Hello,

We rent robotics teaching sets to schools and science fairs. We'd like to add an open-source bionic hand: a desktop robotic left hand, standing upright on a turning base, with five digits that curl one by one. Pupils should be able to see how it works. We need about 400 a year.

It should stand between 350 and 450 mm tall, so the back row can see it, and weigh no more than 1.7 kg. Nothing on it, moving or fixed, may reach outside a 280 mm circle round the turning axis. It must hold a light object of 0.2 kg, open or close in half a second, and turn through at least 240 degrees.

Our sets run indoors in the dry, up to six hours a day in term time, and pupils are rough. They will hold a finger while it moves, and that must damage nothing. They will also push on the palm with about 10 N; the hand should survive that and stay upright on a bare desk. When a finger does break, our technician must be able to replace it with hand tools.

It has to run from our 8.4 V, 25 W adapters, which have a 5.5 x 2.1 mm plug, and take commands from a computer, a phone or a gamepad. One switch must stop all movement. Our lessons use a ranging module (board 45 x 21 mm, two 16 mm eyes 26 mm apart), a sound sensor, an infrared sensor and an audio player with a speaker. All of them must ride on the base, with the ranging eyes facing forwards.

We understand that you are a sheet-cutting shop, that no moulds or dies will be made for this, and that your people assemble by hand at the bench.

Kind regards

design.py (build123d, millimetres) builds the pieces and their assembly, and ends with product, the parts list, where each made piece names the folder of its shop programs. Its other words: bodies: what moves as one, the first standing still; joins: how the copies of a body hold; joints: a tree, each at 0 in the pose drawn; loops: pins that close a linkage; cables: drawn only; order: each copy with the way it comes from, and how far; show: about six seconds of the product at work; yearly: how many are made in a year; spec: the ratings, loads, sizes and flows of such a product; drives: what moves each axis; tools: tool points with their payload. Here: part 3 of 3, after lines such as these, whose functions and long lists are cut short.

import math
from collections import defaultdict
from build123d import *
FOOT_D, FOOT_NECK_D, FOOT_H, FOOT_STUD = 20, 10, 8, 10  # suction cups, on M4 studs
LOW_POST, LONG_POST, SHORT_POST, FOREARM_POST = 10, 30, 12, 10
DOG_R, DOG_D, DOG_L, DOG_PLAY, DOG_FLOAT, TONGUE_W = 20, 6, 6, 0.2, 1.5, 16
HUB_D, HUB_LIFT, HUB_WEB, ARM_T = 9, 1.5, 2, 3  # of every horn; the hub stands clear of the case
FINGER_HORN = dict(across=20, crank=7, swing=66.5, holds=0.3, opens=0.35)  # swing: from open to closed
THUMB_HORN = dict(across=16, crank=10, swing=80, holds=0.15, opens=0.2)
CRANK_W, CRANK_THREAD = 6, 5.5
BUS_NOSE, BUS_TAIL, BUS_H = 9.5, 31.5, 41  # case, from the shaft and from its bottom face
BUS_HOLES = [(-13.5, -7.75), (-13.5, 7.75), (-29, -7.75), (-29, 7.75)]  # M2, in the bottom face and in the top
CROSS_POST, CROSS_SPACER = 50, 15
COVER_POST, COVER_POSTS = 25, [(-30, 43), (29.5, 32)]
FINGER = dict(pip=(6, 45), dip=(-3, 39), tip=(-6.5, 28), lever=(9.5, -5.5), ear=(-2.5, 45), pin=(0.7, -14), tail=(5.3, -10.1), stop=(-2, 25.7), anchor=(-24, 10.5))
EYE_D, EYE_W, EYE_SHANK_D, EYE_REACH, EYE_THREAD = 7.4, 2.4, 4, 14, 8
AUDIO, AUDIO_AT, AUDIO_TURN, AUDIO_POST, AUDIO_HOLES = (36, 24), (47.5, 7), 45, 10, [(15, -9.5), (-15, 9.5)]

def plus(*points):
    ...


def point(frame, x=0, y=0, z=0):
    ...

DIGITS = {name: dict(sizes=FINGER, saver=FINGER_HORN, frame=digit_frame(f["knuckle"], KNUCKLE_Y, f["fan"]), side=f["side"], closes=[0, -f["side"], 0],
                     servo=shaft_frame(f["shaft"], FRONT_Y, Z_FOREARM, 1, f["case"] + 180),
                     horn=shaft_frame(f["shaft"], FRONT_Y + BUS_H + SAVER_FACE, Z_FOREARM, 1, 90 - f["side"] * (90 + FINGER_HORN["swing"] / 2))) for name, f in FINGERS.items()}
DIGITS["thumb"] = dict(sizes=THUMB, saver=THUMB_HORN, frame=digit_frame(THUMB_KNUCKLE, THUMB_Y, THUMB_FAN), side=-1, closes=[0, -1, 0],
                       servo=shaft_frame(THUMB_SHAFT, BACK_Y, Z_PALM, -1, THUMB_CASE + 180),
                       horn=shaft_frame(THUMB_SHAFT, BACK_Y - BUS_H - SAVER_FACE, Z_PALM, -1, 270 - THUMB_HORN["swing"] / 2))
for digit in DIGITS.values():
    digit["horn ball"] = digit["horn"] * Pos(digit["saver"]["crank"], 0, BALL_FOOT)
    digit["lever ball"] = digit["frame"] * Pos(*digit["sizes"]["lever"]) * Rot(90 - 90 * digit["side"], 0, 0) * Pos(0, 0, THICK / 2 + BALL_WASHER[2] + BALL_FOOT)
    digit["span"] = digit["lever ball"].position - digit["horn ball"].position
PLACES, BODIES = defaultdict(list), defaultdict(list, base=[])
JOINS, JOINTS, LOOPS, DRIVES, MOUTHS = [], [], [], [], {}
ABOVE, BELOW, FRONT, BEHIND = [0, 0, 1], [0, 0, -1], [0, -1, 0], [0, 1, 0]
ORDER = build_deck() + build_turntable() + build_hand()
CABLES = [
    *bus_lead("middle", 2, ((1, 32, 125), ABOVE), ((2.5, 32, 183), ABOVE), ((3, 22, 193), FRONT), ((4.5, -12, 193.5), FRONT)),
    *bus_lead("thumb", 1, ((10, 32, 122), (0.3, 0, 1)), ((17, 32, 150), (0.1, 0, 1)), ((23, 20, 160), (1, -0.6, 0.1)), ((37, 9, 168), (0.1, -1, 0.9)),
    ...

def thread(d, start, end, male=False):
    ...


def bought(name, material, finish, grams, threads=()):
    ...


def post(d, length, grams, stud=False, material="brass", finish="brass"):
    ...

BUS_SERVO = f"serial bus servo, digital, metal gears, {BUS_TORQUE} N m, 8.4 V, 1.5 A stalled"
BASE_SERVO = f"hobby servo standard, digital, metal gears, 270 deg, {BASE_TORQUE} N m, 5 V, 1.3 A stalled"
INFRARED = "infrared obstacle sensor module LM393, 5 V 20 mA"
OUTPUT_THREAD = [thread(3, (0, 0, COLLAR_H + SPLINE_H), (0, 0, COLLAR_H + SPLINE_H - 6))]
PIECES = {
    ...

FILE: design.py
    "M2x10 post": post(2, AUDIO_POST, 0.9), "M3x10 post": post(3, FOREARM_POST, 1.8, finish="chrome"), "M3x50 post": post(3, CROSS_POST, 10.3, finish="chrome"),
    "M3x25 nickel post": post(3, COVER_POST, 4.8, finish="chrome"),
    "M3x15 nylon post": post(3, CROSS_SPACER, 0.45, True, "nylon", "black plastic"),
    "Suction foot": bought(f"suction cup {FOOT_D}, with stud M4 x {FOOT_STUD}", "rubber", "black rubber", 2.6, [thread(4, (0, 0, 0), (0, 0, FOOT_STUD), True)]),
    "Bearing outer ring": bought("ball bearing 6814-2RS, 70 x 90 x 10", "bearing steel", "ground steel", 88),
    "Bearing inner ring": bought("ball bearing 6814-2RS, 70 x 90 x 10", "bearing steel", "ground steel", 48),
    "Bus servo case": bought(BUS_SERVO, "pa6, glass-filled", "black plastic", 58, [thread(2, (x, y, a), (x, y, b)) for x, y in BUS_HOLES for a, b in ((0, 7), (BUS_H, BUS_H - 7))]),
    "Bus servo output": bought(BUS_SERVO, "brass", "brass", 2, OUTPUT_THREAD),
    "Base servo case": bought(BASE_SERVO, "pa6, glass-filled", "black plastic", 58), "Base servo output": bought(BASE_SERVO, "brass", "brass", 2, OUTPUT_THREAD),
    "Base horn": bought(f"arm horn, 25 teeth, M3 at {DOG_R}", "aluminium", "black anodised", 2.6, [thread(3, (DOG_R, 0, 0), (DOG_R, 0, -ARM_T))]),
    **{name: bought(f"servo saver, 25 teeth, opens at {s['opens']} N m, M2 at {s['crank']}", "aluminium", "black anodised", grams, [thread(2, (s["crank"], 0, 0), (s["crank"], 0, -deep))])
       for name, s, grams, deep in (("Digit horn", FINGER_HORN, 5.5, CRANK_THREAD), ("Thumb horn", THUMB_HORN, 3.8, ARM_T))},
    "Link eye": bought("ball link M2, ball 5", "nylon", "black plastic", 0.2, [thread(2, (EYE_REACH, 0, 0), (EYE_REACH - EYE_THREAD, 0, 0))]),
    "Link ball": bought("ball link M2, ball 5", "brass", "chrome", 0.45),
    **{f"{n}-pin plug": bought(f"crimp plug, {n} poles, pitch 2.5, keyed, 3 A", "nylon", "white plastic", 0.1 * n) for n in (2, 3, 4)},
    **{f"{n}-pin socket": bought(f"board socket, {n} poles, pitch 2.5, keyed, 3 A", "nylon", "white plastic", 0.1 * n) for n in (2, 3, 4)},
    "3-pin small plug": bought("crimp plug JST PH, 3 poles, pitch 2, keyed, 2 A", "nylon", "white plastic", 0.2),
    **{f"{n}-pin small socket": bought(f"board socket JST PH, {n} poles, pitch 2, keyed, 2 A", "nylon", "white plastic", 0.07 * n) for n in (3, 4, 6)},
    "Power jack": bought("DC jack 5.5 x 2.1, board mount, 5 A", "nylon", "black plastic", 1.5),
    "USB socket": bought("USB-C socket, board mount", "steel", "chrome", 0.8),
    "Stop switch": bought("toggle switch, board mount, 6 A at 28 V DC", "nylon", "red plastic", 5),
    "Ranger board": bought("ultrasonic ranging module HC-SR04, 5 V 15 mA", "FR4", "blue plastic", 4.5),
    "Ranger transducer": bought("ultrasonic ranging module HC-SR04, 5 V 15 mA", "aluminium", "aluminium", 2),
    "Sound board": bought("sound sensor module LM393, 5 V 5 mA", "FR4", "#2a6fe0 plastic", 2.5),
    "Microphone": bought("sound sensor module LM393, 5 V 5 mA", "aluminium", "aluminium", 0.7),
    "Infrared board": bought(INFRARED, "FR4", "#2a6fe0 plastic", 2.5),
    "Infrared emitter": bought(INFRARED, "epoxy", "clear", 0.2), "Infrared receiver": bought(INFRARED, "epoxy", "black plastic", 0.2),
    "Audio board": bought("MP3 player module with card slot, 5 V 0.2 A", "FR4", "#c8c8c4 plastic", 7),
    "Radio module": bought("Bluetooth serial module, 3.3 V 30 mA", "FR4", "#2a6fe0 plastic", 2),
    "Speaker": bought("box speaker 44 x 20, 8 ohm 1 W", "ABS", "dark grey plastic", 12),
}


def pose(turn=0, **closed):
    return {"base turn": turn, **{name: round(closed.get(name, 0) * digit["saver"]["swing"]) for name, digit in DIGITS.items()}}


PAYLOAD = 0.2
PAD = point(DIGITS["middle"]["frame"], *plus(FINGER["pip"], FINGER["dip"], FINGER["tip"]))
product = {
    "name": "Open-source bionic hand on a turntable base",
    "yearly": 400,
    "pieces": PIECES,
    "bodies": dict(BODIES),
    "joins": JOINS,
    "joints": JOINTS,
    "loops": LOOPS,
    "drives": DRIVES,
    "tools": [{"on": "Finger tip-2", "at": PAD, "payload_kg": PAYLOAD}],
    "cables": CABLES,
    "order": ORDER,
    "show": [{"move": pose(60), "seconds": 0.9},
             {"move": pose(60, index=0.95, middle=1, ring=1, little=1, thumb=1), "seconds": 1},
             {"move": pose(0, ring=1, little=1, thumb=1), "seconds": 1},
             {"move": pose(-90, index=0.95, middle=1, ring=1), "seconds": 1.2},
             {"move": pose(0, index=0.9, thumb=0.8), "seconds": 1.1},
             {"move": pose(), "seconds": 0.8}],
    "spec": {"size": [None, 182, 400], "grams": 1490, "volts": 8.4, "watts": 25,
             "work": [{"drive": "ring", "by": "motor", "out": "ring knuckle", "travel": 41, "newtons": 250, "rated": 1000 * FINGER_HORN["holds"]},  # 1.25 N at each fingertip grips the payload twice over
                      {"drive": "thumb", "by": "motor", "out": "thumb knuckle", "travel": 72, "newtons": 80, "rated": 1000 * THUMB_HORN["holds"]}],
             "loads": [{"on": "Finger tip-2", "newtons": 10 * PAYLOAD, "way": BEHIND, "at": PAD}, {"on": "Palm cover-1", "newtons": 10, "way": BEHIND}]},
}
